We sell handling tools from a catalogue to small automation shops and robot-cell builders.
They now ask for an electric two-jaw parallel gripper with a long stroke, so that one gripper handles many parts without compressed air.

1. We expect to sell 400 a year. It is a premium product: safe holding and adjustability come before cost.
2. Each jaw travels 57.5 mm, both moving together about the middle, at up to 200 mm/s when positioning.
3. Gripping force can be set from 25 to 100 N, both jaws summed. Parts weigh up to 0.5 kg.
4. Fingers may be 200 mm long, with full force at their tips. Each jaw must also bear 200 N vertically, 6.5 N m about the vertical and 5.5 N m about the stroke.
5. It must take our existing fingers: two 6 mm centring sleeves 14.5 mm apart along the stroke, with M4 screws through them.
6. It hangs from robot flanges to ISO 9409-1, up to 100 mm across, through a flat adapter plate. It must come off while that plate stays on the flange.
7. With its jaws open, but without fingers and outside cables, it stays within 200 x 70 x 110 mm and 2 kg.
8. Its controller is inside. It runs on 24 V DC and at most 42 W, with drive and logic fed separately through one M8 four-pin A-coded plug. Two M8 D-coded sockets carry industrial Ethernet. Status lamps show on one long side.
9. If the drive supply is cut, a gripped part stays held with at least 80% of the set force, and moving jaws stop within 10 mm.
10. It knows its jaw position at switch-on without moving.
11. It works indoors from 5 to 55 °C, at IP20.
12. Circuit boards can be changed without disturbing the jaws' alignment.

# The design

**What the brief asks of the structure**

Full grip is 50 N a jaw. At the tip of a 200 mm finger, 231.5 mm below the guide, that is 50 x 0.2315 = 11.6 N m. This moment, the long stroke in a short body, and holding without power shape the design.

**Decisions**

1. *Each jaw gets its own ball rail, side by side.* A plain slide 45 mm long would carry 11.6 / 0.045 = 257 N at each end. At a friction of 0.15 that is 77 N of drag against 50 N of drive, so it jams. Two 45.4 mm carriages on one shared rail would meet in the middle and need 2 x (45.4 + 57.5) = 206 mm, over the limit. With a rail on each side wall, the carriers pass each other. Each carriage is centred 21 mm behind its jaw's inner face and stays wholly on a 110 mm rail.

2. *Two tiers.* Carrier and stroke fill 97 + 57.5 = 154.5 mm of the lower housing. A 43 mm motor in line would take the 160 mm body past 200 mm. Motor, gears and boards therefore go above the guides.

3. *One pinion between two racks.* It keeps the jaws in step, and its side loads cancel when both jaws grip. The alternative is a left-and-right-hand sliding screw. At 35% efficiency, a 55 mN m motor needs a lead of about 1.2 mm to give 100 N, and then about 10,000 rpm for 200 mm/s. A ball screw is more efficient but no longer locks, so it needs a brake as well.

4. *Two spur stages of module 0.5.* They run 18 to 60 and 20 to 76 teeth, 12.67 to 1. A single stage would need a wheel 114 mm across. The force is 55 N mm x 12.67 x 0.86 / 6 mm = 100 N for both jaws. At 200 mm/s the motor turns at 4,030 rpm, which at that torque would be 23 W, within its 30 W.

5. *A spring-applied brake on the motor shaft.* Full grip asks 600 / 12.67 = 47 mN m there, and the brake holds 140. On the pinion it would have to hold 600. Its supply is taken ahead of the drive rail's diode, so the turning motor cannot keep it released.

6. *Rubber blocks between rack and carrier.* A stiff train would lose its force with the slightest slip as the brake closes. Each NBR block gives 22 N/mm and is fitted with 0.7 mm of squeeze, so full grip moves the rack 50 / 22 - 0.7 = 1.6 mm. The rack meets a solid shoulder after 3 mm. Keeping 80% of full force allows 55 degrees of rotor slip. At 25 N both blocks still act, at 44 N/mm, and only 7 degrees are allowed.

7. *Gripping at 100 mm/s at most.* The rotor then carries about ½ x 0.035 kg x (0.0175 m x 211 rad/s)² = 0.24 J. The blocks of both jaws take about 0.28 J before the shoulders, which is enough if the motor stops pushing at contact. Against a fixed part off centre one jaw's blocks take only 0.14 J, so the controller must close below 100 x √(0.14 / 0.24) = 76 mm/s. A 200 mm/s move carries four times as much and must not meet a part.

8. *Steel carriers, aluminium jaw blocks.* The carrier passes through a 9.2 mm slot and is thinned to 2.4 mm behind the rack. Just ahead of the carriage its section modulus is about 39 mm³, so 6.5 N m alone gives about 170 MPa. All rated moments together are estimated at 260 MPa, past what aluminium endures. It is therefore quenched and tempered 42CrMo4. The blocks are black-anodised 7075, with 6 mm seats for the finger sleeves.

9. *An absolute encoder geared down by two.* The pinion turns 57.5 / 6 rad = 549 degrees over the stroke. A wheel at half speed turns 275 degrees, less than one turn, so no homing run is needed.

10. *Robot threads outside the flange.* Four M5 threads on 100 x 44 mm lie 54.6 mm from the middle. An 8.5 mm screw head there just clears a 100 mm flange, so the gripper comes off with the adapter in place. Two 6 mm pin seats locate it.

11. *Boards on the lower tier, under a plain hood.* No lead is fast to the hood. The motor bridge is cooled through a 10 x 10 mm pad squeezed to 5 mm: 0.005 / (3 x 0.0001) = 17 K for each watt.

**How the pieces are made at 400 a year**

No piece repays a mould or a casting die.
- Housings, gear plate and brake plate: milled 6061. Both rail seats are cut in one holding, so the rails lie parallel.
- Jaw blocks and carriers: milled.
- Gears, shafts and racks: 16MnCr5, cut, case-hardened, and ground on their seats. Extra play of 0.1 mm in the rack teeth takes up the scatter of rail, carriage and carrier.
- Encoder gears: brass, turned and hobbed.
- Covers and connector plate: laser-cut 304. Rack keepers: DC01. One cover shape serves both ends, as each jaw works only on its own half.
- Spring blocks: cut from strip on a steel-rule die.
- Bought: guides, motor, brake, bearings, connectors, buffers and fasteners.

**Assembly and service**

1. Build each carrier, its rubber blocks, rack and keeper onto its carriage. Press the buffers into the lower housing and screw in the rails.
2. Set both jaws equally far out, then lower the pinion shaft into mesh. Its 13 mm pinion passes a 14 mm hole. Add the layshaft.
3. Fit the lamp board, then the gear plate with motor and encoder wheel, then the brake on its plate.
4. Stack the power, encoder and controller boards and plug in their leads from above.
5. Lower the hood onto two dowels and fix it with four M3 screws. Plug the three connector leads in through the end opening and close it. The leads lie in loops so that the plate can come out first.
6. Slide the covers in from the ends and screw on the jaw blocks.

For board service, the connector plate and hood come off; guides and gears stay put.

**Check against the brief**

1. Volume: processes suit 400 a year; cost not costed.
2. Stroke: met, 57.5 mm a jaw. Buffers stand 0.4 mm past each limit. Speed: to be tested, as at 200 mm/s the motor's own voltage is 0.0507 V s x 422 rad/s = 21.4 V of the 24 V. If the rest is too little, the motor needs a faster winding.
3. Force: 100 N by calculation, with no margin on the assumed efficiency of 0.86, which must be measured; the motor's peak torque would give 138 N. The 25 N setting and grip on a 0.5 kg part are to be tested. At a friction of 0.15 the part needs 4.9 / 0.15 = 33 N even at rest, so at 25 N the fingers must hold it by shape.
4. Jaw loads: to be tested. The carriage is estimated to bear 36 N m. A fixed part off centre puts 100 x 0.2315 = 23.2 N m on it, and the 200 N add 200 x 0.0375 = 7.5 N m; with the rated 6.5 and 5.5 N m that is 42.7 N m, more than it bears. If all of these can act at once, a larger guide is needed. Finger tips may yield an estimated 0.4 to 0.7 mm.
5. Finger fit: met, with 6 H7 seats 14.5 mm apart and M4 behind them.
6. Robot fit: met, with only 0.4 mm between the screw heads and a 100 mm flange.
7. Size: met, 180.2 x 60.2 x 100 mm with jaws open. That leaves 19.8 mm of length for the longer housings asked for below. Mass: estimated at 1.7 kg, to be weighed. The specification states these figures, as a nominal length of 175 mm would leave a cell builder 5.2 mm short.
8. Supply: 1.75 A x 24 V = 42 W as rated; the draw at full speed and peak torque is to be tested. Motor, brake and logic may then take 1.5 + 0.13 + 0.25 = 1.88 A, or 45 W, so the controller must cap the drive current. Connectors and lamps: met, with one plug, two sockets and six lamps.
9. Holding: missed at full force on a fixed part off centre, as shown below; otherwise to be tested, and weakest at 25 N. Rubber relaxes over days, so the controller grips a held part anew every day: the motor takes up the set force before the brake opens. With the drive cut it cannot: slip and relaxation together must prove to stay within 20% over a long shutdown at 55 °C, or steel springs must replace the rubber, at the cost of longer pockets, carriers and housings. Stopping: 4 mm while the brake closes in 20 ms, then about 3 mm; to be tested.
10. Position at switch-on: met for free jaws. With a part held, the encoder still reads the rack, which at full grip stands 1.6 mm off its place in the jaw. That misses the target, so absolute sensors must read the jaw carriers themselves; their room beside the guides has to be worked out, and they add cost.
11. IP20: met, as the 9.2 mm slots are narrower than 12.5 mm, but they are open to dust. Running at 5 °C, where rubber stiffens, and at 55 °C: to be tested, once the bridge's heat is worked out.
12. Board service: met.

One more trade-off: a fixed part off centre takes the whole 100 N on one jaw, twice its share, and pushes the rack to its shoulder, where the least slip leaves only the rubber's 22 x (3 + 0.7) = 81 N, which sinks below 80% as it relaxes. To keep 80% there too, the shoulders must stand more than 100 / 22 - 0.7 = 3.8 mm off. Squeezed that far, the present 10 mm blocks would fill their pockets and turn solid, so longer blocks of the same stiffness must go into longer pockets, in longer carriers and housings, and be tested at that squeeze.

The model that follows has none of what I ask for under points 9 and 10 and in this trade-off. I will not release it until all three and the other open points are settled.

design.py (build123d, millimetres) builds the pieces and their assembly, and ends with product, the parts list, where each made piece names the folder of its shop programs. Its other words: bodies: what moves as one, the first standing still; joins: how the copies of a body hold; joints: a tree, each at 0 in the pose drawn; flexible: thin and springy; stops: copies that meet at the end of a range; couples: gears, screws, belts and cables; cables: drawn only; order: each copy with the way it comes from, and how far; show: about six seconds of the product at work; stands: false if it is held, hung or bolted down; mounted: what a wall, door or bench holds; carries: the load of its use; yearly: how many are made in a year; spec: the ratings, loads, sizes and flows of such a product; drives: what moves each axis; tools: tool points with their payload. Part 1 of 3:

FILE: design.py
"""Electric two-jaw long-stroke gripper: 24 V, 57.5 mm a jaw, 25 to 100 N.

A flat brushless motor with a spring-applied brake drives one pinion through two spur stages. The pinion moves two
racks, each sprung between rubber blocks in a jaw carrier that runs on a ball rail. x runs along the stroke toward the
connectors, the lamps face -y, and heights count from the finger faces.
"""

import math

from build123d import *


# Body
LENGTH, WIDTH = 160, 60
BOTTOM, SEAM, TOP = 14.7, 49.5, 100
CORNER, BOTTOM_CHAMFER, SEAM_CHAMFER, TOP_CHAMFER = 1.2, 1, 0.2, 0.3
LEAD_IN = 0.3  # at the mouths of seats and the ends of shafts
PITCHES = {2: 0.4, 2.5: 0.45, 3: 0.5, 4: 0.7, 5: 0.8}  # ISO metric coarse
CLEAR = {2: 2.2, 2.5: 2.9, 3: 3.4, 4: 4.5}  # ISO 273 clearance holes
SUNK_HEAD = 2.24  # an ISO 10642 head's diameter over its thread's
END, SIDE = LENGTH / 2, WIDTH / 2

# Front of the housings
GROOVE_Z, GROOVE_PITCH, GROOVE_W, GROOVE_DEPTH = 77.1, 6.4, 4, 0.5  # the same on the rear
WINDOW_AT, WINDOW_SIZE, WINDOW_R = (30.7, 59), (44, 16), 2.7
LAMPS, LAMP_PITCH, LAMP_Z, LAMP_D = 6, 7.2, 54.1, 3
BADGE_AT, BADGE_SIZE = (-50.3, 31.5), (52, 13.6)
FILM_T, FILM_GAP = 0.5, 0.1
EARTH_AT, EARTH_DEPTH, EARTH_MOUTH = (70.7, 92.5), 5, 5.2  # M4
LABEL_X, LABEL_D, LABEL_T = 58.7, 12, 0.2
LAMP_XS = [WINDOW_AT[0] + (k - (LAMPS - 1) / 2) * LAMP_PITCH for k in range(LAMPS)]
GROOVE_ZS = [GROOVE_Z + k * GROOVE_PITCH for k in (-1, 0, 1)]

# Connector end
PLATE_Z, PLATE_SIZE, PLATE_R, PLATE_T, PLATE_GAP = 74.2, (52, 44.4), 7, 2, 0.2
PLATE_SCREW_GRID, PLATE_THREAD = (41.2, 34.4), 4.8  # M2.5
PLUG_Z, PORT_Y, PORT_Z, CAP_Z = 85.2, 12.5, 73.6, 60.8
PLUG_NECK, PORT_NECK, CAP_NECK, NECK_FLAT, NECK_PLAY = 8, 10, 12, 0.4, 0.15
CAP_D, CAP_H = 16.5, 2
OPENING = [(17, 53.8), (20.8, 65.5), (20.8, 82), (9.5, 92.5)]  # half of the way through the end wall
OPENING_R, OPENING_DEPTH = 3.5, 13

# Inside of the upper housing
WALL, ROOM_R, ROOF, BAY_ROOF = 3.5, 6.5, 89, 97.5
INNER, BOSS_Y, ROOM_ENDS = SIDE - WALL, 21, (73.5, -76.5)
ROOM = [(ROOM_ENDS[0], BOSS_Y), (59, BOSS_Y), (53.5, INNER), (-63, INNER), (-68.5, BOSS_Y), (ROOM_ENDS[1], BOSS_Y)]  # half outline
LAND_X, LAND_Y = 33, 17.5  # the roof stays thick at its corners, for the robot face's threads
BAY = [(ROOM_ENDS[0], LAND_Y), (LAND_X, LAND_Y), (LAND_X, INNER), (-LAND_X, INNER), (-LAND_X, LAND_Y), (ROOM_ENDS[1], LAND_Y)]
TIER_SCREWS = [(x, s * 25.5) for x in (-71, 62) for s in (-1, 1)]  # M3
TIER_SEAT, TIER_THREAD, HEAD_ROOM = 68, 7.5, 6
TIER_DOWELS = [(69.5, 25.5), (-76, -25.5)]
DOWEL_D, DOWEL_L, DOWEL_IN, DOWEL_ROOM = 3, 8, 4, 5
MOUNT_GRID, MOUNT_THREAD = (100, 44), 7.5  # 4 x M5, clear of ISO 9409-1 flanges up to 100 across, for a flat adapter
CENTRING, CENTRING_D, CENTRING_DEPTH = [(s * 40, s * MOUNT_GRID[1] / 2) for s in (-1, 1)], 6, 5  # 6 H7 seats for ISO 2338 pins

# Covers
SHEET, BEND_R = 0.8, 0.8
COVER_Z, COVER_TOP, COVER_W, COVER_R, COVER_GAP, COVER_SEAM = 15.3, 45.7, 55.4, 5, 0.3, 0.2
SLOT_Y, SLOT_W, SLOT_TOP = -10.8, 9.2, 17
COVER_SCREW_XS, COVER_SCREW_Y, COVER_SCREW_Z, COVER_THREAD = (10.2, 70), 26, 36, 4  # M2
COVER_SLOT = 2.8  # the screws' holes are slots, to take up the bend's scatter
COVER_SEAT, RECESS_W = COVER_Z + SHEET, COVER_W + 2 * COVER_GAP
RELIEF_W, RELIEF_DEPTH = 3, 0.9  # clears the inside of the cover's bend

# Guides: size 12 miniature rail with a long ball carriage
RAIL_X, RAIL_Z, RAIL_PITCH, RAIL_SCREWS, RAIL_SINK = 20, 31.5, 24, 4, 0.4
RAIL_L, RAIL_W, RAIL_H, RAIL_Y, RAIL_MID = 110, 12, 8, -24, 10
CARRIAGE_L, CARRIAGE_BODY, CARRIAGE_W, CARRIAGE_H, CARRIAGE_GAP, CARRIAGE_GRID = 45.4, 32.4, 27, 13, 3, 20
CEILING, SHOULDER_W, CHANNEL_END, CHANNEL_R = 45.4, 1, 76.4, 5.5
BUFFER_Y, BUFFER_Z, BUFFER_D, BUFFER_H, BUFFER_STEM = 8, 42, 5, 2, 3
RAIL_XS = [RAIL_X + (k - (RAIL_SCREWS - 1) / 2) * RAIL_PITCH for k in range(RAIL_SCREWS)]
SHOULDER = RAIL_Z + RAIL_W / 2

# Jaws; lengths along x count from the jaw's nose
NOSE, STROKE, NOSE_SHUT = 48, 57.5, 0.5
JAW_L, JAW_W, JAW_H, JAW_CHAMFER, NOSE_W, NOSE_BEVEL = 31.5, 33.4, 14.3, 1.2, 11.4, 3.2
JAW_MID, JAW_SCREW_Y, JAW_BORE_D, JAW_BORE_DEPTH = 16.5, 10, 7.4, 4.2  # M4
FINGER_PITCH, SLEEVE_D, SLEEVE_DEPTH = 14.5, 6, 2.5  # finger face: 6 H7 seats for centring sleeves, M4 behind them
FOOT_L, FOOT_W, FOOT_H, FOOT_R, FOOT_PLAY, FOOT_THREAD = 25, 28, 6, 3.5, 0.08, 7.1
CARRIAGE_X, CARRIER_TAIL, CARRIER_BACK, CARRIER_NOSE, WEB_END = -21, -78, -74.5, 16, 19  # the web rises ahead of the carriage
CARRIER_LOW, TAIL_TOP, CARRIER_TOP, CARRIER_FACE, CARRIER_SLOPE = 18, 37, 45, -6.8, (26, 36)
WEB_R, HEEL_R, ROOT_R, TAIL_R, SLOPE_R = 5.2, 2, 1, 3.2, 8  # the carrier's loaded corners
STOP_X, NOTCH_Z, NOTCH_D = 17.2, 39, 6  # the land beside the buffer meets the housing after 0.8 of squeeze
CARRIAGE_BORE_D, CARRIAGE_BORE_DEPTH, CARRIAGE_THREAD, CARRIAGE_DOWEL_PITCH, CARRIAGE_DOWEL_L = 6, 2.2, 3.5, 24, 6
CARRIAGE_FACE, FOOT_Z = RAIL_Y + CARRIAGE_H, JAW_H - FOOT_H
FOOT_SIZE = (FOOT_L - FOOT_PLAY, FOOT_W - FOOT_PLAY)
HEEL, TOE, WEB_BACK = JAW_MID - FOOT_SIZE[0] / 2, JAW_MID + FOOT_SIZE[0] / 2, -FOOT_SIZE[1] / 2
KEEPER_SCREW_XS = [-2.5 - k * RAIL_PITCH for k in range(3)]
KEEPER_SCREW_Y, KEEPER_THREAD = -9.2, 4
KEEPER_EDGE, KEEPER_TOP, KEEPER_END, KEEPER_TONGUE, KEEPER_R = -22, 28.6, 1.5, 21, 0.5
KEEPER_PLAY, KEEPER_LAP = 0.1, 1.5  # over the rack's tips, and past its ends
NOSE_LAP = 0.8  # the nose's ear laps less, so that it clears the pinion with the carrier's tail hard on the housing
KEEPER_Z = CARRIER_LOW - SHEET

# Gears
MODULE, PRESSURE_ANGLE, BACKLASH = 0.5, 20, 0.04
PINION_Z, WHEEL_Z, LAY_PINION_Z, LAY_WHEEL_Z, MOTOR_PINION_Z = 24, 76, 20, 60, 18  # teeth
ENCODER_PINION_Z, ENCODER_WHEEL_Z = 20, 40  # teeth
TOOTH_PITCH, PINION_R = math.pi * MODULE, MODULE * PINION_Z / 2
LAY_X = -MODULE * (WHEEL_Z + LAY_PINION_Z) / 2
MOTOR_X = LAY_X - MODULE * (LAY_WHEEL_Z + MOTOR_PINION_Z) / 2
ENCODER_X = MODULE * (ENCODER_PINION_Z + ENCODER_WHEEL_Z) / 2
RATIO = WHEEL_Z / LAY_PINION_Z * LAY_WHEEL_Z / MOTOR_PINION_Z

# Racks and their spring blocks
RACK_L, RACK_TEETH, RACK_H, RACK_BACK, RACK_Z, RACK_PLAY, RACK_BACKLASH = 72.6, 45, 11, -8.6, 26, 0.05, 0.1
RACK_EDGE, RACK_RAMP = 0.4, 0.9  # lead-ins of its back: along the recess, and at the ends, where they push the blocks aside
BLOCK_L, BLOCK_H, BLOCK_T, BLOCK_R, BLOCK_SQUEEZE = 10, 6, 2.5, 1.6, 0.7  # peroxide-cured for low set, 85 Shore A, 22 N/mm
RACK_GIVE, POCKET_H = 3, 8.3
RECESS_R, FRAME_LOW, FRAME_TOP = 2.7, 24.6, 36
RACK_X = 11.5 * TOOTH_PITCH - NOSE
RACK_ROOM, RACK_WAY = RACK_L + 2 * (BLOCK_L - BLOCK_SQUEEZE), RACK_L + 2 * RACK_GIVE
RACK_TIPS, RECESS_LOW, RECESS_TOP = MODULE - PINION_R, RACK_Z - RACK_PLAY, RACK_Z + RACK_H + RACK_PLAY
RACK_T, BLOCK_Z = RACK_TIPS - RACK_BACK, RECESS_TOP - POCKET_H / 2
KEEPER_FACE, KEEPER_WINDOW, KEEPER_WINDOW_X = RACK_TIPS + KEEPER_PLAY, RACK_L - KEEPER_LAP - NOSE_LAP, RACK_X + (KEEPER_LAP - NOSE_LAP) / 2
RELIEFS = [(RACK_X + s * (RACK_WAY / 2 - RECESS_R), RECESS_LOW) for s in (-1, 1)]

# Shafts and gear plate
BEARINGS = {"688": (8, 16, 5), "695": (5, 13, 4), "684": (4, 9, 4)}  # bore, outside, width
DECK, DECK_BOSS_D, PINION_WAY, LAY_BOSS_D, LAY_BOSS_Z, LIP_D = 51.5, 20, 14, 11, 44, {"695": 11.4, "684": 7}
GEAR_PLATE_Z, GEAR_PLATE_T, GEAR_PLATE_R, JOURNAL_Z, END_PLAY = 60, 5.1, 3, 60.1, 0.2
GEAR_PLATE = [(30, 14), (-23, 22.7), (-64, 22.7), (-74, 13)]  # half outline
FEET_XS, FEET_SIZE, GEAR_SCREW_Y = (-70, 26), (8, 24), 8.5
GEAR_PLATE_TOP = GEAR_PLATE_Z + GEAR_PLATE_T
GEAR_SCREWS = [(x, s * GEAR_SCREW_Y) for x in FEET_XS for s in (-1, 1)]
PINION_LOW, PINION_W, PINION_LEAD, NECK_D, TIP_D = 29.4, 8.2, 0.5, 10, 4
PRESS, SEAT_PLAY = 0.02, 0.02  # gears and dowels are pressed; the bearings' outer rings slide (G7)
JOURNALS = {name: size[0] + 0.004 for name, size in BEARINGS.items()}  # k5
SHIM_D, SHIM_T, WHEEL_W, WHEEL_DISH_D, WHEEL_DISH, HUB_D, WHEEL_PLAY, WHEEL_R = 10, 0.5, 5, 23, 2, 13, 0.04, 0.6
KEY_W, KEY_L, KEY_DEPTH, KEYWAY_TO = 2, 6, 1.2, 5  # DIN 6885 A 2 x 2 x 6
CLIPS = {6: (12, 0.7), 3.2: (7, 0.6)}  # DIN 6799: groove, outside, thickness
GROOVE_WS, CLIP_PLAY = {6: 0.8, 3.2: 0.8}, 0.1  # the clips' grooves
LAY_SEAT_D, LAY_PINION_LOW, LAY_WHEEL_LOW, LAY_WHEEL_W = 5.5, 49.9, 55.6, 3.5
MOTOR_PINION_TOP, MOTOR_PINION_W, MOTOR_HUB_D, MOTOR_HUB_L, SHAFT_FLAT, SHAFT_PLAY = 59.6, 4.5, 7.6, 4, 1.5, 0.02
SET_SCREW_L = 2.5  # M2
MOTOR_PINION_L, SET_SCREW_Z = MOTOR_PINION_W + MOTOR_HUB_L, MOTOR_PINION_W + MOTOR_HUB_L / 2
ENCODER_LOW, ENCODER_W, SPINDLE_LOW = 65.5, 3, 58.2
MAGNET_D, MAGNET_H, MAGNET_PLAY, MAGNET_TOP, MAGNET_HUB_D = 6, 2.5, 0.1, 70, 9
WHEEL_SEAT = DECK + SHIM_T
WHEEL_LOW, SEAT_ROOM = WHEEL_SEAT - WHEEL_DISH, JOURNAL_Z + END_PLAY - GEAR_PLATE_Z
UPPER_SEATS = [(0, "695", SEAT_ROOM), (LAY_X, "684", SEAT_ROOM), (ENCODER_X, "684", 0)]  # x, bearing, depth beyond its width
WHEEL_GROOVE, SPINDLE_GROOVE = WHEEL_SEAT + KEY_L + CLIP_PLAY, GEAR_PLATE_Z - CLIP_PLAY - GROOVE_WS[3.2]
LOWER_BEARING_Z, LAY_BEARING_Z = DECK - BEARINGS["688"][2], SEAM - BEARINGS["684"][2]

# Motor and brake
MOTOR_Z, MOTOR_D, MOTOR_L, MOTOR_SHAFT, MOTOR_BOSS_D, MOTOR_PILOT, MOTOR_PCD = 63, 43, 16.3, 4, 27, 12, 22
POST_GRID, POST_D, BRAKE_PLATE_Z, BRAKE_PLATE_T, BRAKE_D, BRAKE_H, BRAKE_PCD, BRAKE_FLANGE = 38, 7.4, 80, 3, 32, 14, 28, 3
BRAKE_PLATE_D, BRAKE_ARM_R, BRAKE_WAY, BRAKE_PILOT, MOTOR_ROOM = 36, 5.5, 14, 1.5, 46
BRAKE_Z = BRAKE_PLATE_Z + BRAKE_PLATE_T
BRAKE_PLATE_TOP = BRAKE_Z + BRAKE_PILOT
POSTS = [(MOTOR_X + a * POST_GRID / 2, b * POST_GRID / 2) for a in (-1, 1) for b in (-1, 1)]
POST_SCREWS, POST_DOWELS = POSTS[::3], POSTS[1:3]
MOTOR_SCREWS = [(MOTOR_X - MOTOR_PCD / 2 * math.cos(k * math.tau / 3), MOTOR_PCD / 2 * math.sin(k * math.tau / 3)) for k in range(3)]
BRAKE_SCREWS = [(BRAKE_PCD / 2 * math.cos(k * math.tau / 3), BRAKE_PCD / 2 * math.sin(k * math.tau / 3)) for k in range(3)]
MOTOR_TORQUE, MOTOR_PEAK, EFFICIENCY = 55, 76, 0.86  # N mm, the peak at 1.5 A

# Boards; holes and sockets (ways, x, y, angle) are in each board's own frame
BOARD_T, BOARD_HOLE, STUD_L, STACK_STUD_L, LONG_SPACER, STACK_SPACER = 1.6, 2.7, 4, 6, 7, 20
POWER_AT, POWER_BOARD, POWER_R = (50.5, 0), [(19.5, 20), (7.5, 20), (2.5, 25), (-19.5, 25)], 3  # half outline
POWER_SOCKETS = {"supply": (4, 12.5, 11.3, 90), "motor": (3, -3.7, -21.8, 180), "brake": (2, -11.8, -21.8, 180)}
BRIDGE_AT, PAD_W, PAD_T, POWER_HOLE = (-3.5, -4.5), 10, 6, (-15.5, 11)
CONTROL_AT, CONTROL_SIZE, CONTROL_R, CONTROL_GRID = (22, 0), (80, 41), 2, (71, 32)
CONTROL_SOCKETS = {"port 1": (4, 35.3, 6.3, 90), "port 2": (4, 35.3, -6.3, 90), "lamps": (9, 2.5, 17, 0), "encoder": (6, -11.5, 17, 0),
                   "hall": (5, -23, 17, 0)}
LINK_AT, LINK_WAYS, LINK_PITCH, LINK_SOCKET_H, LINK_PIN, LINK_IN = (43, 17.5), (10, 2), 2, 4.5, 0.5, 3.2  # from board to board
LAMP_BOARD_AT, LAMP_BOARD_SIZE, LAMP_BOARD_CUT, LAMP_BOARD_NIP, LAMP_PAD_D = (WINDOW_AT[0], -21), (43, 10), 3.6, 1, 5
LAMP_HOLES, LAMP_SOCKETS = [(-18.2, 0.9), (17, 1.6)], {"lamps": (9, -7.3, 1.65, 0)}
ENCODER_BOARD = [(14.5, 6), (-3, 14.3), (-12.5, 14.3)]  # half outline
ENCODER_BOARD_R, ENCODER_HOLES, ENCODER_LEAD, LEAD_PITCH = 1.5, [(-9, -10.8), (-9, 10.8)], (12, 0), 1.4
FRONT_CLIP, REAR_CLIP = (-1, -15.8), (-5.5, 11)  # for the motor's and brake's leads, and for the Hall leads
POWER_Z, ENCODER_BOARD_Z = SEAM + LONG_SPACER, GEAR_PLATE_TOP + LONG_SPACER
CONTROL_Z = POWER_Z + BOARD_T + STACK_SPACER
SHORT_SPACER = round(CONTROL_Z - GEAR_PLATE_TOP)


def grid(size, centre=(0, 0)):
    return [(centre[0] + a * size[0] / 2, centre[1] + b * size[1] / 2) for a in (-1, 1) for b in (-1, 1)]


CONTROL_POSTS = grid(CONTROL_GRID, CONTROL_AT)
PLATE_POSTS, STACK_POSTS = CONTROL_POSTS[:2], CONTROL_POSTS[2:]  # on the gear plate, and on the power board
POWER_POSTS = [*[(POWER_AT[0] + POWER_HOLE[0], s * POWER_HOLE[1]) for s in (-1, 1)], *STACK_POSTS]
LAMP_POSTS = [(LAMP_BOARD_AT[0] + x, LAMP_BOARD_AT[1] + y) for x, y in LAMP_HOLES]
ENCODER_POSTS = [(ENCODER_X + x, y) for x, y in ENCODER_HOLES]
PAD_AT = (POWER_AT[0] + BRIDGE_AT[0], POWER_AT[1] + BRIDGE_AT[1])
COVER_SCREWS = [(a * x, b * COVER_SCREW_Y) for x in COVER_SCREW_XS for a in (1, -1) for b in (-1, 1)]
CARRIAGE_SCREWS = grid((CARRIAGE_GRID, CARRIAGE_GRID), (CARRIAGE_X, RAIL_Z))
CARRIAGE_DOWELS = [(CARRIAGE_X + s * CARRIAGE_DOWEL_PITCH / 2, RAIL_Z) for s in (-1, 1)]
ON_BASE = (Align.CENTER, Align.CENTER, Align.MIN)


def level(z):
    return Plane.XY.offset(z)


def under(z):
    """A face that looks down; its y runs against the product's."""
    return Plane((0, 0, z), (1, 0, 0), (0, 0, -1))


def front(y):
    """A face that looks to -y, with x and z as its axes."""
    return Plane((0, y, 0), (1, 0, 0), (0, -1, 0))


def end(x):
    """A face that looks to +x, with y and z as its axes."""
    return Plane.YZ.offset(x)


def flipped(points):
    return [(x, -y) for x, y in points]


def both_sides(half):
    return [*half, *flipped(half[::-1])]


def opening_outline():
    return [*OPENING, *[(-y, z) for y, z in OPENING[::-1]]]


def jaw_outline():
    return both_sides([(JAW_L, JAW_W / 2 - JAW_CHAMFER), (JAW_L - JAW_CHAMFER, JAW_W / 2), (NOSE_BEVEL, JAW_W / 2), (0, NOSE_W / 2)])


def carrier_outline():
    heel = HEEL - HEEL_R
    return [(CARRIER_TAIL, CARRIER_LOW), (heel, CARRIER_LOW), (heel, FOOT_Z), (TOE, FOOT_Z), (TOE, JAW_H), (WEB_END, JAW_H), (WEB_END, CARRIER_SLOPE[0]),
            (STOP_X, CARRIER_SLOPE[1]), (STOP_X, CARRIER_TOP), (CARRIER_BACK, CARRIER_TOP), (CARRIER_BACK, TAIL_TOP), (CARRIER_TAIL, TAIL_TOP)]


def rounded_polygon(points, radius):
    """A polygon whose outward corners are rounded, as a cutter leaves them in a pocket."""
    turn = [(b[0] - a[0]) * (c[1] - b[1]) - (b[1] - a[1]) * (c[0] - b[0])
            for a, b, c in zip(points[-1:] + points[:-1], points, points[1:] + points[:1])]
    outward = [p for p, t in zip(points, turn) if t > 0]
    with BuildSketch() as sketch:
        Polygon(*points, align=None)
        fillet([v for v in sketch.vertices() if any(math.dist((v.X, v.Y), p) < 0.01 for p in outward)], radius)
    return sketch.sketch


def body_outline():
    with BuildSketch() as sketch:
        Rectangle(LENGTH, WIDTH)
        chamfer(sketch.vertices(), CORNER)
    return sketch.sketch


def drill_depth(d, thread):
    """How deep the full core hole goes under a blind thread."""
    return thread + 1.6 * PITCHES[d]


def tapped(d, depth, through=False):
    Hole(d / 2, depth)
    if not through:
        Hole((d - PITCHES[d]) / 2, drill_depth(d, depth))


def seat(d, depth):
    """A reamed or bored seat with its lead-in."""
    Hole(d / 2, depth)
    Cone(d / 2, d / 2 + LEAD_IN, LEAD_IN, align=(Align.CENTER, Align.CENTER, Align.MAX), mode=Mode.SUBTRACT)


def bearing_seat(name, room=0.0):
    _, outside, width = BEARINGS[name]
    seat(outside + SEAT_PLAY, width + room)


def countersunk(d, depth, sink=0.0):
    """A clearance hole whose cone takes an ISO 10642 head, sunk so far under the face."""
    clear, mouth = CLEAR[d], SUNK_HEAD * d + 2 * sink
    Hole(clear / 2, depth)
    Cone(clear / 2, mouth / 2, (mouth - clear) / 2, align=(Align.CENTER, Align.CENTER, Align.MAX), mode=Mode.SUBTRACT)


def tip_d(teeth):
    return MODULE * (teeth + 2)


def tooth_gaps(teeth):
    """All that the hob takes from a blank: involute gaps, with a tooth on +x."""
    pitch = MODULE * teeth / 2
    base, root, out = pitch * math.cos(math.radians(PRESSURE_ANGLE)), pitch - 1.25 * MODULE, pitch + 1.3 * MODULE

    def involute(r):
        angle = math.acos(min(base / r, 1))
        return math.tan(angle) - angle

    def flank(r, side):
        angle = (math.pi + side * (math.pi / 2 + BACKLASH / MODULE)) / teeth + side * (involute(r) - involute(pitch))
        return (r * math.cos(angle), r * math.sin(angle))

    start = max(base, root)
    with BuildSketch() as gap:
        with BuildLine():
            for side in (-1, 1):
                ThreePointArc(flank(start, side), flank(pitch, side), flank(out, side))
                if start > root:
                    Line(flank(root, side), flank(start, side))
            Line(flank(root, -1), flank(root, 1))
            Line(flank(out, -1), flank(out, 1))
        make_face()
    with BuildSketch() as gaps:
        with PolarLocations(0, teeth):
            add(gap.sketch)
    return gaps.sketch


def section(points):
    """Half of a turned piece, from its (radius, z) corners."""
    with BuildSketch(Plane.XZ) as sketch:
        with BuildLine():
            Polyline(*points, close=True)
        make_face()
    return sketch.sketch


def stepped(steps):
    """The (radius, z) outline of a shaft from its (diameter, to z, chamfer below, chamfer above) steps."""
    points, z = [(0, 0)], 0
    for d, to, low, high in steps:
        points += [(d / 2 - low, z), (d / 2, z + low)] if low else [(d / 2, z)]
        points += [(d / 2, to - high), (d / 2 - high, to)] if high else [(d / 2, to)]
        z = to
    return [*points, (0, z)]


# Housings and covers

def make_upper_housing():
    with BuildPart() as part:
        with BuildSketch(level(SEAM)):
            add(body_outline())
        extrude(amount=TOP - SEAM)
        chamfer(part.edges().group_by(Axis.Z)[-1], TOP_CHAMFER)
        chamfer(part.edges().group_by(Axis.Z)[0], SEAM_CHAMFER)
        for outline, roof in ((ROOM, ROOF), (BAY, BAY_ROOF)):
            with BuildSketch(level(SEAM)):
                add(rounded_polygon(both_sides(outline), ROOM_R))
            extrude(amount=roof - SEAM, mode=Mode.SUBTRACT)
        # Three grooves along each side
        with BuildSketch(end(0)):
            with Locations(*[(SIDE - GROOVE_DEPTH, z) for z in GROOVE_ZS]):
                Polygon((0, GROOVE_DEPTH - GROOVE_W / 2), (GROOVE_DEPTH, -GROOVE_W / 2), (GROOVE_DEPTH, GROOVE_W / 2),
                        (0, GROOVE_W / 2 - GROOVE_DEPTH), align=None)
            mirror(about=Plane.YZ)
        extrude(amount=END, both=True, mode=Mode.SUBTRACT)
        # Lamp window and earthing thread
        with BuildSketch(front(-SIDE)):
            with Locations(WINDOW_AT):
                RectangleRounded(*[s + 2 * FILM_GAP for s in WINDOW_SIZE], WINDOW_R + FILM_GAP)
        extrude(amount=-FILM_T, mode=Mode.SUBTRACT)
        with Locations(front(-SIDE)):
            with Locations(*[(x, LAMP_Z) for x in LAMP_XS]):
                Hole(LAMP_D / 2, WALL + 1)
            with Locations(EARTH_AT):
                tapped(4, EARTH_DEPTH)
                CounterSinkHole(2, EARTH_MOUTH / 2, EARTH_DEPTH, 90)
        # Seat of the connector plate
        with BuildSketch(end(END)):
            with Locations((0, PLATE_Z)):
                RectangleRounded(*[s + 2 * PLATE_GAP for s in PLATE_SIZE], PLATE_R + PLATE_GAP)
        extrude(amount=-PLATE_T, mode=Mode.SUBTRACT)
        with BuildSketch(end(END)):
            add(rounded_polygon(opening_outline(), OPENING_R))
        extrude(amount=-OPENING_DEPTH, mode=Mode.SUBTRACT)
        with Locations(end(END - PLATE_T)), Locations(*grid(PLATE_SCREW_GRID, (0, PLATE_Z))):
            tapped(2.5, PLATE_THREAD)
        # Robot face
        with Locations(level(TOP)):
            with Locations(*TIER_SCREWS):
                CounterBoreHole(CLEAR[3] / 2, HEAD_ROOM / 2, TOP - TIER_SEAT, TOP - SEAM)
            with Locations(*grid(MOUNT_GRID)):
                tapped(5, MOUNT_THREAD)
            with Locations(*CENTRING):
                seat(CENTRING_D, CENTRING_DEPTH)
        with Locations(under(SEAM)), Locations(*flipped(TIER_DOWELS)):
            seat(DOWEL_D + SEAT_PLAY, DOWEL_ROOM)
    return part.part


def make_lower_housing():
    with BuildPart() as part:
        with BuildSketch(level(BOTTOM)):
            add(body_outline())
        extrude(amount=SEAM - BOTTOM)
        chamfer(part.edges().group_by(Axis.Z)[-1], SEAM_CHAMFER)
        chamfer(part.edges().group_by(Axis.Z)[0], BOTTOM_CHAMFER)
        # Pads for the output bearing, the gear plate, the lamp board and the heat pad
        with BuildSketch(level(SEAM)):
            Circle(DECK_BOSS_D / 2)
            with Locations(*[(x, 0) for x in FEET_XS]):
                RectangleRounded(*FEET_SIZE, GEAR_PLATE_R)
            with Locations(*LAMP_POSTS):
                Circle(LAMP_PAD_D / 2)
            with Locations(PAD_AT):
                RectangleRounded(PAD_W + 2, PAD_W + 2, 1)
        extrude(amount=DECK - SEAM)
        # Channel, with a shoulder for each rail and a bridge at each end
        with BuildSketch(level(BOTTOM)):
            Rectangle(LENGTH, -2 * RAIL_Y)
        extrude(amount=SHOULDER - BOTTOM, mode=Mode.SUBTRACT)
        with BuildSketch(level(SHOULDER)):
            RectangleRounded(2 * CHANNEL_END, -2 * (RAIL_Y + SHOULDER_W), CHANNEL_R)
        extrude(amount=CEILING - SHOULDER, mode=Mode.SUBTRACT)
        with Locations((LAY_X, 0, LAY_BOSS_Z)):
            Cylinder(LAY_BOSS_D / 2, CEILING - LAY_BOSS_Z, align=ON_BASE)
        # Seats of the covers
        with BuildSketch(level(BOTTOM)):
            Rectangle(LENGTH, RECESS_W)
        extrude(amount=COVER_SEAT - BOTTOM, mode=Mode.SUBTRACT)
        with BuildSketch(level(COVER_SEAT)):
            with Locations((END - SHEET, 0), (SHEET - END, 0)):
                SlotOverall(RECESS_W, RELIEF_W, rotation=90)
        extrude(amount=RELIEF_DEPTH, mode=Mode.SUBTRACT)
        with Locations(under(COVER_SEAT)), Locations(*COVER_SCREWS):
            tapped(2, COVER_THREAD)
        for turn in (0, 180):
            with BuildSketch(Plane(Rot(0, 0, turn) * end(END).location)):
                RectangleRounded(RECESS_W, 2 * (COVER_TOP + COVER_GAP), COVER_R + COVER_GAP)
            extrude(amount=-SHEET, mode=Mode.SUBTRACT)
            with Locations(Rot(0, 0, turn) * end(END - SHEET).location):
                with Locations((-COVER_SCREW_Y, COVER_SCREW_Z), (COVER_SCREW_Y, COVER_SCREW_Z)):
                    tapped(2, COVER_THREAD)
                with Locations((-BUFFER_Y, BUFFER_Z), (BUFFER_Y, BUFFER_Z)):
                    Hole(BUFFER_STEM / 2, END - CHANNEL_END)
            with Locations(Rot(0, 0, turn) * front(-SIDE).location), Locations(*[(x, RAIL_Z) for x in RAIL_XS]):
                countersunk(4, SIDE + RAIL_Y, RAIL_SINK)
        with BuildSketch(front(-SIDE)):
            with Locations(BADGE_AT):
                SlotOverall(*[s + 2 * FILM_GAP for s in BADGE_SIZE])
        extrude(amount=-FILM_T, mode=Mode.SUBTRACT)
        # Bearing seats, dowels and threads of the top
        with Locations(level(DECK)):
            bearing_seat("688")
            Hole(PINION_WAY / 2, DECK - CEILING)
            with Locations(*GEAR_SCREWS):
                tapped(3, DECK - CEILING, through=True)
            with Locations(*LAMP_POSTS):
                tapped(2, DECK - CEILING, through=True)
            with Locations(*[(x, 0) for x in FEET_XS]):
                seat(DOWEL_D - PRESS, DOWEL_IN)
        with Locations(level(SEAM)):
            with Locations((LAY_X, 0)):
                bearing_seat("684")
                Hole(LIP_D["684"] / 2, SEAM - LAY_BOSS_Z)
            with Locations(*TIER_SCREWS):
                tapped(3, TIER_THREAD)
            with Locations(*TIER_DOWELS):
                seat(DOWEL_D - PRESS, DOWEL_IN)
            with Locations(*POWER_POSTS):
                tapped(2.5, SEAM - CEILING, through=True)
    return part.part


def make_cover():
    """Half of the underside and one end, in one bent sheet."""
    with BuildPart() as part:
        with BuildSketch(front(0)) as profile:
            Polygon((COVER_SEAM, COVER_Z), (END, COVER_Z), (END, COVER_TOP), (END - SHEET, COVER_TOP),
                    (END - SHEET, COVER_SEAT), (COVER_SEAM, COVER_SEAT), align=None)
            fillet(profile.vertices().sort_by_distance((END, COVER_Z))[1], BEND_R)
            fillet(profile.vertices().sort_by_distance((END, COVER_Z))[0], BEND_R + SHEET)
        extrude(amount=COVER_W / 2, both=True)
        fillet(part.edges().filter_by(Axis.X).group_by(Axis.Z)[-1], COVER_R)
        with BuildSketch(level(COVER_Z)):
            with Locations((END / 2, SLOT_Y)):
                Rectangle(END + 2, SLOT_W)
        extrude(amount=SLOT_TOP - COVER_Z, mode=Mode.SUBTRACT)
        with BuildSketch(level(COVER_Z)):
            with Locations(*[p for p in COVER_SCREWS if p[0] > 0]):
                SlotOverall(COVER_SLOT, CLEAR[2])
        extrude(amount=SHEET, mode=Mode.SUBTRACT)
        with BuildSketch(end(END)):
            with Locations((-COVER_SCREW_Y, COVER_SCREW_Z), (COVER_SCREW_Y, COVER_SCREW_Z)):
                SlotOverall(COVER_SLOT, CLEAR[2], rotation=90)
        extrude(amount=-SHEET, mode=Mode.SUBTRACT)
    return part.part


def flatted(d, play=0.0):
    """A connector's neck or its hole: round, with a flat that stops it turning."""
    with BuildSketch() as sketch:
        Circle(d / 2 + play)
        with Locations((0, d / 2 - NECK_FLAT + play)):
            Rectangle(d, d, align=(Align.CENTER, Align.MIN), mode=Mode.SUBTRACT)
    return sketch.sketch


def make_connector_plate():
    with BuildPart() as part:
        with BuildSketch():
            RectangleRounded(*PLATE_SIZE, PLATE_R)
            with Locations((0, PLUG_Z - PLATE_Z)):
                add(flatted(PLUG_NECK, NECK_PLAY), mode=Mode.SUBTRACT)
            with Locations((-PORT_Y, PORT_Z - PLATE_Z), (PORT_Y, PORT_Z - PLATE_Z)):
                add(flatted(PORT_NECK, NECK_PLAY), mode=Mode.SUBTRACT)
        extrude(amount=PLATE_T)
        with Locations((0, CAP_Z - PLATE_Z)):
            Hole(CAP_NECK / 2)
        with GridLocations(*PLATE_SCREW_GRID, 2, 2):
            Hole(CLEAR[2.5] / 2)
    return part.part


def make_lamp_window():
    with BuildPart() as part:
        with BuildSketch():
            RectangleRounded(*WINDOW_SIZE, WINDOW_R)
            with Locations((0, LAMP_Z - WINDOW_AT[1])), GridLocations(LAMP_PITCH, 0, LAMPS, 1):
                Circle(LAMP_D / 2 + FILM_GAP, mode=Mode.SUBTRACT)
        extrude(amount=FILM_T)
    return part.part


def make_badge():
    with BuildPart() as part:
        with BuildSketch():
            SlotOverall(*BADGE_SIZE)
        extrude(amount=FILM_T)
    return part.part


def make_earth_label():
    with BuildPart() as part:
        Cylinder(LABEL_D / 2, LABEL_T, align=ON_BASE)
    return part.part


# Jaws

def make_jaw_block():
    with BuildPart() as part:
        with BuildSketch():
            Polygon(*jaw_outline(), align=None)
        extrude(amount=JAW_H)
        chamfer(part.edges().group_by(Axis.Z)[0], JAW_CHAMFER)
        chamfer(part.edges().group_by(Axis.Z)[-1], JAW_CHAMFER / 2)
        with BuildSketch(level(FOOT_Z)):
            with Locations((JAW_MID, 0)):
                RectangleRounded(FOOT_L, FOOT_W, FOOT_R - LEAD_IN)
        extrude(amount=FOOT_H, mode=Mode.SUBTRACT)
        chamfer(part.faces().sort_by(Axis.Z)[-1].inner_wires()[0].edges(), LEAD_IN)
        with Locations(under(0)), Locations((JAW_MID, 0)):
            with GridLocations(0, 2 * JAW_SCREW_Y, 1, 2):
                CounterBoreHole(CLEAR[4] / 2, JAW_BORE_D / 2, JAW_BORE_DEPTH, FOOT_Z)
            with GridLocations(FINGER_PITCH, 0, 2, 1):
                Hole(SLEEVE_D / 2, SLEEVE_DEPTH)
                tapped(4, FOOT_Z, through=True)
    return part.part


def make_jaw_carrier():
    """A plate on the carriage with the rack's recess, a web through the cover's slot, and a foot in the jaw block."""
    with BuildPart() as part:
        # Foot, plate, and a raised frame that backs the spring blocks and seats the keeper; the pinion runs over it
        with BuildSketch(end(CARRIER_TAIL)) as profile:
            Polygon((WEB_BACK, FOOT_Z), (-WEB_BACK, FOOT_Z), (-WEB_BACK, JAW_H), (CARRIER_FACE, JAW_H), (CARRIER_FACE, FRAME_LOW), (KEEPER_FACE, FRAME_LOW),
                    (KEEPER_FACE, FRAME_TOP), (CARRIER_FACE, FRAME_TOP), (CARRIER_FACE, CARRIER_TOP), (WEB_BACK, CARRIER_TOP), align=None)
            fillet([profile.vertices().sort_by_distance((CARRIER_FACE, z))[0] for z in (JAW_H, FRAME_LOW)], ROOT_R)
        extrude(amount=TOE - CARRIER_TAIL)
        with BuildSketch(front(0)) as outline:
            Polygon(*carrier_outline(), align=None)
            for corner, radius in (((WEB_END, JAW_H), WEB_R), ((STOP_X, CARRIER_SLOPE[1]), SLOPE_R), ((CARRIER_BACK, TAIL_TOP), TAIL_R)):
                fillet(outline.vertices().sort_by_distance(corner)[0], radius)
        extrude(amount=FOOT_W, both=True, mode=Mode.INTERSECT)
        # The foot's outline runs on up the heel, and blends into the plate
        with BuildPart(mode=Mode.SUBTRACT) as round_foot:
            with BuildSketch(level(FOOT_Z)):
                with Locations((JAW_MID, 0)):
                    Rectangle(2 * FOOT_L, 2 * FOOT_W)
                    RectangleRounded(*FOOT_SIZE, FOOT_R, mode=Mode.SUBTRACT)
            extrude(amount=CARRIER_LOW - FOOT_Z)
            fillet(round_foot.faces().sort_by(Axis.Z)[-1].inner_wires()[0].edges(), HEEL_R)
        chamfer(part.edges().group_by(Axis.Z)[0], LEAD_IN)
        # Seat of the carriage, behind the web
        with BuildSketch(level(FOOT_Z)) as step:
            with Locations((HEEL, CARRIAGE_FACE)):
                Rectangle(LENGTH, CARRIAGE_H, align=Align.MAX)
            fillet(step.vertices().sort_by_distance((HEEL, CARRIAGE_FACE))[0], HEEL_R)
        extrude(amount=CARRIER_TOP - FOOT_Z, mode=Mode.SUBTRACT)
        # Notch for the buffer, beside the stop land
        with BuildSketch(front(KEEPER_FACE)):
            with Locations((CARRIER_NOSE + NOTCH_D / 2, CARRIER_TOP)):
                SlotCenterToCenter(2 * (CARRIER_TOP - NOTCH_Z), NOTCH_D, rotation=90)
        extrude(amount=KEEPER_FACE - CARRIAGE_FACE, mode=Mode.SUBTRACT)
        # The rack's way, with relieved corners at its stop shoulders, and the blocks' pockets above these
        with BuildSketch(front(KEEPER_FACE)):
            with Locations((RACK_X, RECESS_LOW)):
                Rectangle(RACK_WAY, BLOCK_Z - RECESS_LOW, align=(Align.CENTER, Align.MIN))
            with Locations(*RELIEFS):
                Circle(RECESS_R)
            with Locations((RACK_X, BLOCK_Z)):
                RectangleRounded(RACK_ROOM, POCKET_H, RECESS_R)
        extrude(amount=KEEPER_FACE - RACK_BACK, mode=Mode.SUBTRACT)
        with Locations(Plane((0, KEEPER_FACE, 0), (1, 0, 0), (0, 1, 0))), Locations(*flipped(CARRIAGE_SCREWS)):
            CounterBoreHole(CLEAR[3] / 2, CARRIAGE_BORE_D / 2, KEEPER_FACE - CARRIER_FACE + CARRIAGE_BORE_DEPTH, KEEPER_FACE - CARRIAGE_FACE)
        with Locations(front(CARRIAGE_FACE)), Locations(*CARRIAGE_DOWELS):
            seat(DOWEL_D + SEAT_PLAY, RACK_BACK - CARRIAGE_FACE)
        with Locations(under(FOOT_Z)), Locations((JAW_MID, -JAW_SCREW_Y), (JAW_MID, JAW_SCREW_Y)):
            tapped(4, FOOT_THREAD)
        with Locations(under(CARRIER_LOW)), Locations(*[(x, -KEEPER_SCREW_Y) for x in KEEPER_SCREW_XS]):
            tapped(2, KEEPER_THREAD)
    return part.part


def make_rack():
    """Its back lies on z = 0 and its teeth point up; their extra play takes up the scatter of rail, carriage and carrier."""
    lean = math.tan(math.radians(PRESSURE_ANGLE))
    half = (TOOTH_PITCH / 2 + RACK_BACKLASH) / 2
    with BuildPart() as part:
        Box(RACK_L, RACK_H, RACK_T, align=ON_BASE)
        chamfer(part.edges().group_by(Axis.Z)[0].filter_by(Axis.Y), RACK_RAMP)
        with BuildSketch(end(0)):
            with GridLocations(RACK_H, 0, 2, 1):
                RegularPolygon(RACK_EDGE, 4)
        extrude(amount=RACK_L, both=True, mode=Mode.SUBTRACT)
        with BuildSketch(front(0)):
            with Locations((0, RACK_T - MODULE)), GridLocations(TOOTH_PITCH, 0, RACK_TEETH + 1, 1):
                Polygon(*[(side * (half + h * lean), h) for side, h in ((-1, -1.25 * MODULE), (1, -1.25 * MODULE), (1, MODULE), (-1, MODULE))], align=None)
        extrude(amount=RACK_H, both=True, mode=Mode.SUBTRACT)
    return part.part


def make_spring_block():
    """Drawn at its free length, so that it presses on the rack's end; lower and thinner than its pocket, so that it can bulge."""
    with BuildPart() as part:
        with BuildSketch() as outline:
            Rectangle(BLOCK_L, BLOCK_H, align=(Align.MIN, Align.CENTER))
            fillet(outline.vertices().group_by(Axis.X)[0], BLOCK_R)
        extrude(amount=BLOCK_T)
    return part.part


def make_rack_keeper():
    """One leg shuts the cover's slot; the other lies on the carrier's frame, with an ear over each spring block and rack end."""
    start, stop = RACK_X - RACK_ROOM / 2 - KEEPER_LAP, RACK_X + RACK_ROOM / 2 + KEEPER_LAP
    with BuildPart() as part:
        with BuildSketch(end(start)) as profile:
            Polygon((KEEPER_EDGE, KEEPER_Z), (KEEPER_FACE + SHEET, KEEPER_Z), (KEEPER_FACE + SHEET, FRAME_TOP), (KEEPER_FACE, FRAME_TOP),
                    (KEEPER_FACE, CARRIER_LOW), (KEEPER_EDGE, CARRIER_LOW), align=None)
            fillet(profile.vertices().sort_by_distance((KEEPER_FACE, CARRIER_LOW))[0], KEEPER_R)
            fillet(profile.vertices().sort_by_distance((KEEPER_FACE + SHEET, KEEPER_Z))[0], KEEPER_R + SHEET)
        extrude(amount=stop - start)
        with BuildSketch(end(KEEPER_END)):
            with Locations((0, KEEPER_TONGUE)):
                Rectangle(WIDTH, RACK_H, align=(Align.CENTER, Align.MAX))
        extrude(amount=stop - KEEPER_END, mode=Mode.SUBTRACT)
        with BuildSketch(front(0)):
            with Locations((KEEPER_WINDOW_X, KEEPER_TOP)):
                Rectangle(KEEPER_WINDOW, RACK_H, align=(Align.CENTER, Align.MIN))
        extrude(amount=-CARRIER_FACE, mode=Mode.SUBTRACT)
        with Locations(under(KEEPER_Z)), Locations(*[(x, -KEEPER_SCREW_Y) for x in KEEPER_SCREW_XS]):
            Hole(CLEAR[2] / 2, SHEET)
    return part.part


# Gear train; each turned piece stands on z = 0

def pinion_shaft_outline():
    groove, z = WHEEL_GROOVE, PINION_LOW
    seat_d, upper_d = JOURNALS["688"], JOURNALS["695"]
    return stepped([(tip_d(PINION_Z), PINION_W, PINION_LEAD, 0), (NECK_D, LOWER_BEARING_Z - z, 0, 0), (seat_d, groove - z, 0, 0),
                    (6, groove + GROOVE_WS[6] - z, 0, 0), (seat_d, JOURNAL_Z - z, 0, LEAD_IN), (upper_d, ENCODER_LOW - z, 0, LEAD_IN / 2),
                    (TIP_D + PRESS, ENCODER_LOW + ENCODER_W + LEAD_IN - z, 0, LEAD_IN)])


def make_pinion_shaft():
    with BuildPart() as part:
        revolve(section(pinion_shaft_outline()), Axis.Z)
        extrude(tooth_gaps(PINION_Z), amount=PINION_W, dir=(0, 0, 1), mode=Mode.SUBTRACT)
        with BuildSketch(end(BEARINGS["688"][0] / 2 - KEY_DEPTH)):
            with Locations((0, WHEEL_SEAT + KEY_L / 2 - PINION_LOW)):
                SlotOverall(KEY_L, KEY_W, rotation=90)
        extrude(amount=KEY_W, mode=Mode.SUBTRACT)
    return part.part


def layshaft_outline():
    z, journal, width = LAY_BEARING_Z, JOURNALS["684"], BEARINGS["684"][2]
    return stepped([(journal, width, LEAD_IN, 0), (LAY_SEAT_D, LAY_PINION_LOW - z, 0, 0), (tip_d(LAY_PINION_Z), LAY_WHEEL_LOW - z, LEAD_IN, 0),
                    (LAY_SEAT_D + PRESS, JOURNAL_Z - z, 0, LEAD_IN), (journal, JOURNAL_Z + width - z, 0, LEAD_IN)])


def make_layshaft():
    with BuildPart() as part:
        revolve(section(layshaft_outline()), Axis.Z)
        extrude(tooth_gaps(LAY_PINION_Z), amount=LAY_WHEEL_LOW - LAY_BEARING_Z, dir=(0, 0, 1), mode=Mode.SUBTRACT)
    return part.part


def output_wheel_outline():
    bore, top = (BEARINGS["688"][0] + WHEEL_PLAY) / 2, WHEEL_DISH + KEY_L
    return [(bore + LEAD_IN, WHEEL_DISH), (WHEEL_DISH_D / 2, WHEEL_DISH), (WHEEL_DISH_D / 2, 0), (tip_d(WHEEL_Z) / 2 - LEAD_IN, 0),
            (tip_d(WHEEL_Z) / 2, LEAD_IN), (tip_d(WHEEL_Z) / 2, WHEEL_W - LEAD_IN), (tip_d(WHEEL_Z) / 2 - LEAD_IN, WHEEL_W),
            (HUB_D / 2, WHEEL_W), (HUB_D / 2, top), (bore, top), (bore, WHEEL_DISH + LEAD_IN)]


def make_output_wheel():
    with BuildPart() as part:
        revolve(section(output_wheel_outline()), Axis.Z)
        for r, z in ((WHEEL_DISH_D / 2, WHEEL_DISH), (HUB_D / 2, WHEEL_W)):
            fillet([e for e in part.edges().filter_by(GeomType.CIRCLE) if math.dist((e.radius, e.arc_center.Z), (r, z)) < 0.01], WHEEL_R)
        extrude(tooth_gaps(WHEEL_Z), amount=WHEEL_W, dir=(0, 0, 1), mode=Mode.SUBTRACT)
        Box(KEYWAY_TO, KEY_W, WHEEL_DISH + KEY_L, align=(Align.MIN, Align.CENTER, Align.MIN), mode=Mode.SUBTRACT)
    return part.part


def plain_gear(teeth, width, bore):
    """A spur gear with a lead-in at its teeth and at the mouth of its bore."""
    with BuildPart() as part:
        Cylinder(tip_d(teeth) / 2, width, align=ON_BASE)
        chamfer(part.edges().filter_by(GeomType.CIRCLE), LEAD_IN)
        with Locations(under(0)):
            seat(bore, width)
        extrude(tooth_gaps(teeth), amount=width, dir=(0, 0, 1), mode=Mode.SUBTRACT)
    return part.part


def make_lay_wheel():
    return plain_gear(LAY_WHEEL_Z, LAY_WHEEL_W, LAY_SEAT_D)


def motor_pinion_outline():
    bore = (MOTOR_SHAFT + SHAFT_PLAY) / 2
    outside = stepped([(tip_d(MOTOR_PINION_Z), MOTOR_PINION_W, LEAD_IN, LEAD_IN), (MOTOR_HUB_D, MOTOR_PINION_L, 0, LEAD_IN)])
    return [(bore + LEAD_IN, 0), *outside[1:-1], (bore, MOTOR_PINION_L), (bore, LEAD_IN)]


def make_motor_pinion():
    """The set screw in its hub bears on the flat of the motor's shaft."""
    with BuildPart() as part:
        revolve(section(motor_pinion_outline()), Axis.Z)
        extrude(tooth_gaps(MOTOR_PINION_Z), amount=MOTOR_PINION_W, dir=(0, 0, 1), mode=Mode.SUBTRACT)
        with BuildSketch(end(0)):
            with Locations((0, SET_SCREW_Z)):
                Circle(1)
        extrude(amount=-MOTOR_HUB_D, mode=Mode.SUBTRACT)
    return part.part


def make_encoder_pinion():
    return plain_gear(ENCODER_PINION_Z, ENCODER_W, TIP_D)


def encoder_wheel_outline():
    z, journal = SPINDLE_LOW, JOURNALS["684"]
    return stepped([(journal, SPINDLE_GROOVE - z, LEAD_IN, 0), (3.2, SPINDLE_GROOVE + GROOVE_WS[3.2] - z, 0, 0),
                    (journal, GEAR_PLATE_Z + BEARINGS["684"][2] - z, 0, 0), (LAY_SEAT_D, ENCODER_LOW - z, 0, 0),
                    (tip_d(ENCODER_WHEEL_Z), ENCODER_LOW + ENCODER_W - z, 0, LEAD_IN), (MAGNET_HUB_D, MAGNET_TOP - z, 0, LEAD_IN)])


def make_encoder_wheel():
    with BuildPart() as part:
        revolve(section(encoder_wheel_outline()), Axis.Z)
        extrude(tooth_gaps(ENCODER_WHEEL_Z), amount=MAGNET_TOP - SPINDLE_LOW, dir=(0, 0, 1), mode=Mode.SUBTRACT)
        with Locations(level(MAGNET_TOP - SPINDLE_LOW)):
            seat(MAGNET_D + MAGNET_PLAY, MAGNET_H)
    return part.part


def make_gear_plate():
    with BuildPart() as part:
        with BuildSketch(level(DECK)):
            add(rounded_polygon(both_sides(GEAR_PLATE), GEAR_PLATE_R))
        extrude(amount=GEAR_PLATE_TOP - DECK)
        with BuildSketch(level(DECK)):
            with Locations((sum(FEET_XS) / 2, 0)):
                Rectangle(FEET_XS[1] - FEET_XS[0] - FEET_SIZE[0], WIDTH)
        extrude(amount=GEAR_PLATE_Z - DECK, mode=Mode.SUBTRACT)
        for x, bearing, room in UPPER_SEATS:
            with Locations(under(GEAR_PLATE_Z)), Locations((x, 0)):
                bearing_seat(bearing, room)
                Hole(LIP_D[bearing] / 2, GEAR_PLATE_T)
        with Locations(under(GEAR_PLATE_Z)):
            with Locations((MOTOR_X, 0)):
                Hole((MOTOR_PILOT + SEAT_PLAY) / 2, GEAR_PLATE_T)
            with Locations(*MOTOR_SCREWS):
                countersunk(3, GEAR_PLATE_T)
        with Locations(under(DECK)), Locations(*[(x, 0) for x in FEET_XS]):
            seat(DOWEL_D + SEAT_PLAY, DOWEL_ROOM)
        with Locations(level(GEAR_PLATE_TOP)):
            with Locations((MOTOR_X, 0)):
                seat(MOTOR_BOSS_D + 0.6, GEAR_PLATE_TOP - MOTOR_Z)
            with Locations(*GEAR_SCREWS):
                CounterBoreHole(CLEAR[3] / 2, HEAD_ROOM / 2, 3, GEAR_PLATE_TOP - DECK)
            with Locations(*POST_SCREWS):
                tapped(3, GEAR_PLATE_T, through=True)
            with Locations(*POST_DOWELS):
                seat(DOWEL_D - PRESS, GEAR_PLATE_T)
            with Locations(*ENCODER_POSTS, *PLATE_POSTS):
                tapped(2.5, GEAR_PLATE_T, through=True)
    return part.part

def make_brake_plate():
    """It stands over the motor on four legs, two of them dowelled, and centres the brake in a pilot."""
    with BuildPart() as part:
        with BuildSketch(level(GEAR_PLATE_TOP)) as outline:
            with Locations((MOTOR_X, 0)):
                Circle(BRAKE_PLATE_D / 2)
                for turn in (45, -45):
                    SlotCenterToCenter(POST_GRID * math.sqrt(2), POST_D, rotation=turn)
            fillet([v for v in outline.vertices() if abs(math.hypot(v.X - MOTOR_X, v.Y) - BRAKE_PLATE_D / 2) < 0.01 and abs(v.Y) > 1], BRAKE_ARM_R)
        extrude(amount=BRAKE_PLATE_TOP - GEAR_PLATE_TOP)
        with Locations(under(GEAR_PLATE_TOP)), Locations((MOTOR_X, 0)):
            Hole(MOTOR_ROOM / 2, BRAKE_PLATE_Z - GEAR_PLATE_TOP)
        with Locations((MOTOR_X, 0, BRAKE_PLATE_TOP)):
            seat(BRAKE_D + SEAT_PLAY, BRAKE_PILOT)
            Hole(BRAKE_WAY / 2)
        with Locations((MOTOR_X, 0, BRAKE_Z)), Locations(*BRAKE_SCREWS):
            Hole(1, BRAKE_PLATE_T)
        with Locations(under(GEAR_PLATE_TOP)):
            with Locations(*flipped(POST_SCREWS)):
                Hole(CLEAR[3] / 2)
            with Locations(*flipped(POST_DOWELS)):
                seat(DOWEL_D + SEAT_PLAY, BRAKE_PLATE_TOP - GEAR_PLATE_TOP)
    return part.part


# Bare circuit boards

def make_power_board():
    with BuildPart() as part:
        extrude(rounded_polygon(both_sides(POWER_BOARD), POWER_R), amount=BOARD_T, dir=(0, 0, 1))
        with Locations(*[(x - POWER_AT[0], y) for x, y in POWER_POSTS]):
            Hole(BOARD_HOLE / 2)
    return part.part


def make_controller_board():
    with BuildPart() as part:
        with BuildSketch():
            RectangleRounded(*CONTROL_SIZE, CONTROL_R)
        extrude(amount=BOARD_T)
        with GridLocations(*CONTROL_GRID, 2, 2):
            Hole(BOARD_HOLE / 2)
    return part.part


def make_lamp_board():
    with BuildPart() as part:
        with BuildSketch() as outline:
            Rectangle(*LAMP_BOARD_SIZE)
            chamfer(outline.vertices().group_by(Axis.Y)[-1], LAMP_BOARD_CUT)
            chamfer(outline.vertices().group_by(Axis.Y)[0], LAMP_BOARD_NIP)
        extrude(amount=BOARD_T)
        with Locations(*LAMP_HOLES):
            Hole(CLEAR[2] / 2)
    return part.part


def make_encoder_board():
    with BuildPart() as part:
        extrude(rounded_polygon(both_sides(ENCODER_BOARD), ENCODER_BOARD_R), amount=BOARD_T, dir=(0, 0, 1))
        with Locations(*ENCODER_HOLES):
            Hole(BOARD_HOLE / 2)
    return part.part


# Bought fasteners and bearings

def screw(d, length, head, drive, sunk=False):
    """head: its (radius, z) outline from the shank up; drive: ("hex", "star" or "cross", across, deep)."""
    top, tip = head[-1][1], 0.12 * d
    with BuildPart() as part:
        revolve(section([(0, -length), (d / 2 - tip, -length), (d / 2, tip - length), *([] if sunk else [(d / 2, 0)]), *head, (0, top)]), Axis.Z)
        with BuildSketch(level(top)):
            kind, across, deep = drive
            if kind == "hex":
                RegularPolygon(across / 2, 6, major_radius=False)
            elif kind == "star":
                Circle(across / 2)
                with PolarLocations(0.55 * across, 6):
                    Circle(0.19 * across, mode=Mode.SUBTRACT)
            else:
                for turn in (0, 90):
                    Rectangle(across, across / 4, rotation=turn)
        extrude(amount=-deep, mode=Mode.SUBTRACT)
    return part.part


def make_cap_screw(d, length, drive="hex"):
    """ISO 4762, or ISO 14579 with a hexalobular socket."""
    across, key = {2: (3.8, 1.5), 3: (5.5, 2.5), 4: (7, 3)}[d]
    return screw(d, length, [(across / 2, 0), (across / 2, 0.9 * d), (across / 2 - 0.09 * d, d)], (drive, key if drive == "hex" else d, 0.55 * d))


def make_sunk_screw(d, length):
    """ISO 10642."""
    return screw(d, length, [(d / 2, -0.62 * d), (1.12 * d, 0)], ("hex", {3: 2, 4: 2.5}[d], 0.44 * d), sunk=True)


def make_pan_screw(length, drive="cross"):
    """M2.5 to ISO 7045, or to ISO 14583 with a hexalobular socket."""
    return screw(2.5, length, [(2.5, 0), (2.5, 1.1), (1.45, 2.1)], (drive, 2.3, 1.2))


def make_low_screw():
    """JCIS 10-70 precision pan head, M2 x 4."""
    return screw(2, 4, [(1.75, 0), (1.75, 0.45), (1.55, 0.6)], ("cross", 1.7, 0.55))


def make_set_screw(d, length):
    """ISO 4026."""
    with BuildPart() as part:
        Cylinder(d / 2, length, align=(Align.CENTER, Align.CENTER, Align.MAX))
        chamfer(part.edges().group_by(Axis.Z)[0], 0.12 * d)
        with BuildSketch():
            RegularPolygon(0.225 * d, 6, major_radius=False)
        extrude(amount=-0.4 * d, mode=Mode.SUBTRACT)
    return part.part


def make_spacer(d, length, stud=STUD_L):
    """A hexagon spacer: threaded stud below z = 0, tapped above."""
    with BuildPart() as part:
        with BuildSketch():
            RegularPolygon((d + 2.5) / 2, 6, major_radius=False)
        extrude(amount=length)
        Cylinder(d / 2, stud, align=(Align.CENTER, Align.CENTER, Align.MAX))
        with Locations(level(length)):
            Hole(d / 2, min(length - 0.8, 6))
    return part.part


def make_rod(d, length, edge=0.3):
    """A dowel, a magnet or a contact pin."""
    with BuildPart() as part:
        Cylinder(d / 2, length, align=ON_BASE)
        chamfer(part.edges().filter_by(GeomType.CIRCLE), edge)
    return part.part


def make_ring(bore, outside, width, bore_edge=0.0, outer_edge=0.0):
    with BuildPart() as part:
        Cylinder(outside / 2, width, align=ON_BASE)
        Hole(bore / 2)
        for d, edge in ((bore, bore_edge), (outside, outer_edge)):
            if edge:
                chamfer([e for e in part.edges().filter_by(GeomType.CIRCLE) if abs(2 * e.radius - d) < 0.01], edge)
    return part.part


def make_bearing(name):
    """Inner and outer ring."""
    bore, outside, width = BEARINGS[name]
    split = bore + 0.32 * (outside - bore)
    return make_ring(bore, split, width, bore_edge=0.15), make_ring(split + 0.3, outside, width, outer_edge=0.3)


def make_e_clip(groove):
    outside, thick = CLIPS[groove]
    with BuildPart() as part:
        with BuildSketch():
            Circle(outside / 2)
            Circle(groove / 2, mode=Mode.SUBTRACT)
            Rectangle(outside, 0.85 * groove, align=(Align.MIN, Align.CENTER), mode=Mode.SUBTRACT)
        extrude(amount=thick)
    return part.part


def make_key():
    with BuildPart() as part:
        with BuildSketch():
            SlotOverall(KEY_L, KEY_W, rotation=90)
        extrude(amount=KEY_W)
    return part.part


def barbed(d, crest, *zs):
    """(radius, z) corners of rings on a stem, each with its ramp toward -z."""
    return [p for z in zs for p in ((d / 2, z - 0.6), (crest / 2, z - 0.15), (crest / 2, z), (d / 2, z))]


def make_light_guide():
    """It is pressed in from outside, and two rings hold it."""
    r = LAMP_D / 2 - 0.02
    with BuildPart() as part:
        revolve(section([(0, 0), (r - 0.15, 0), (r, 0.15), *barbed(2 * r, LAMP_D + 0.1, 1.4, 2.6), (r, WALL), (0, WALL)]), Axis.Z)
    return part.part


def make_buffer():
    """Its head stands above z = 0; two rings hold its stem."""
    with BuildPart() as part:
        Cylinder(BUFFER_D / 2, BUFFER_H, align=ON_BASE)
        fillet(part.edges().group_by(Axis.Z)[-1], 0.6)
        revolve(section([(0, -2.5), (BUFFER_STEM / 2, -2.5), *barbed(BUFFER_STEM, BUFFER_STEM + 0.4, -1.7, -0.7), (BUFFER_STEM / 2, 0), (0, 0)]), Axis.Z)
    return part.part


# Bought guides, motor and brake

def rail_profile(play=0.0):
    with BuildSketch(Plane.YZ) as sketch:
        Rectangle(RAIL_W + 2 * play, RAIL_H + play, align=(Align.CENTER, Align.MIN))
        with Locations((-RAIL_W / 2 - play, RAIL_H - 2.3), (RAIL_W / 2 + play, RAIL_H - 2.3)):
            Circle(1.2, mode=Mode.SUBTRACT)
    return sketch.sketch
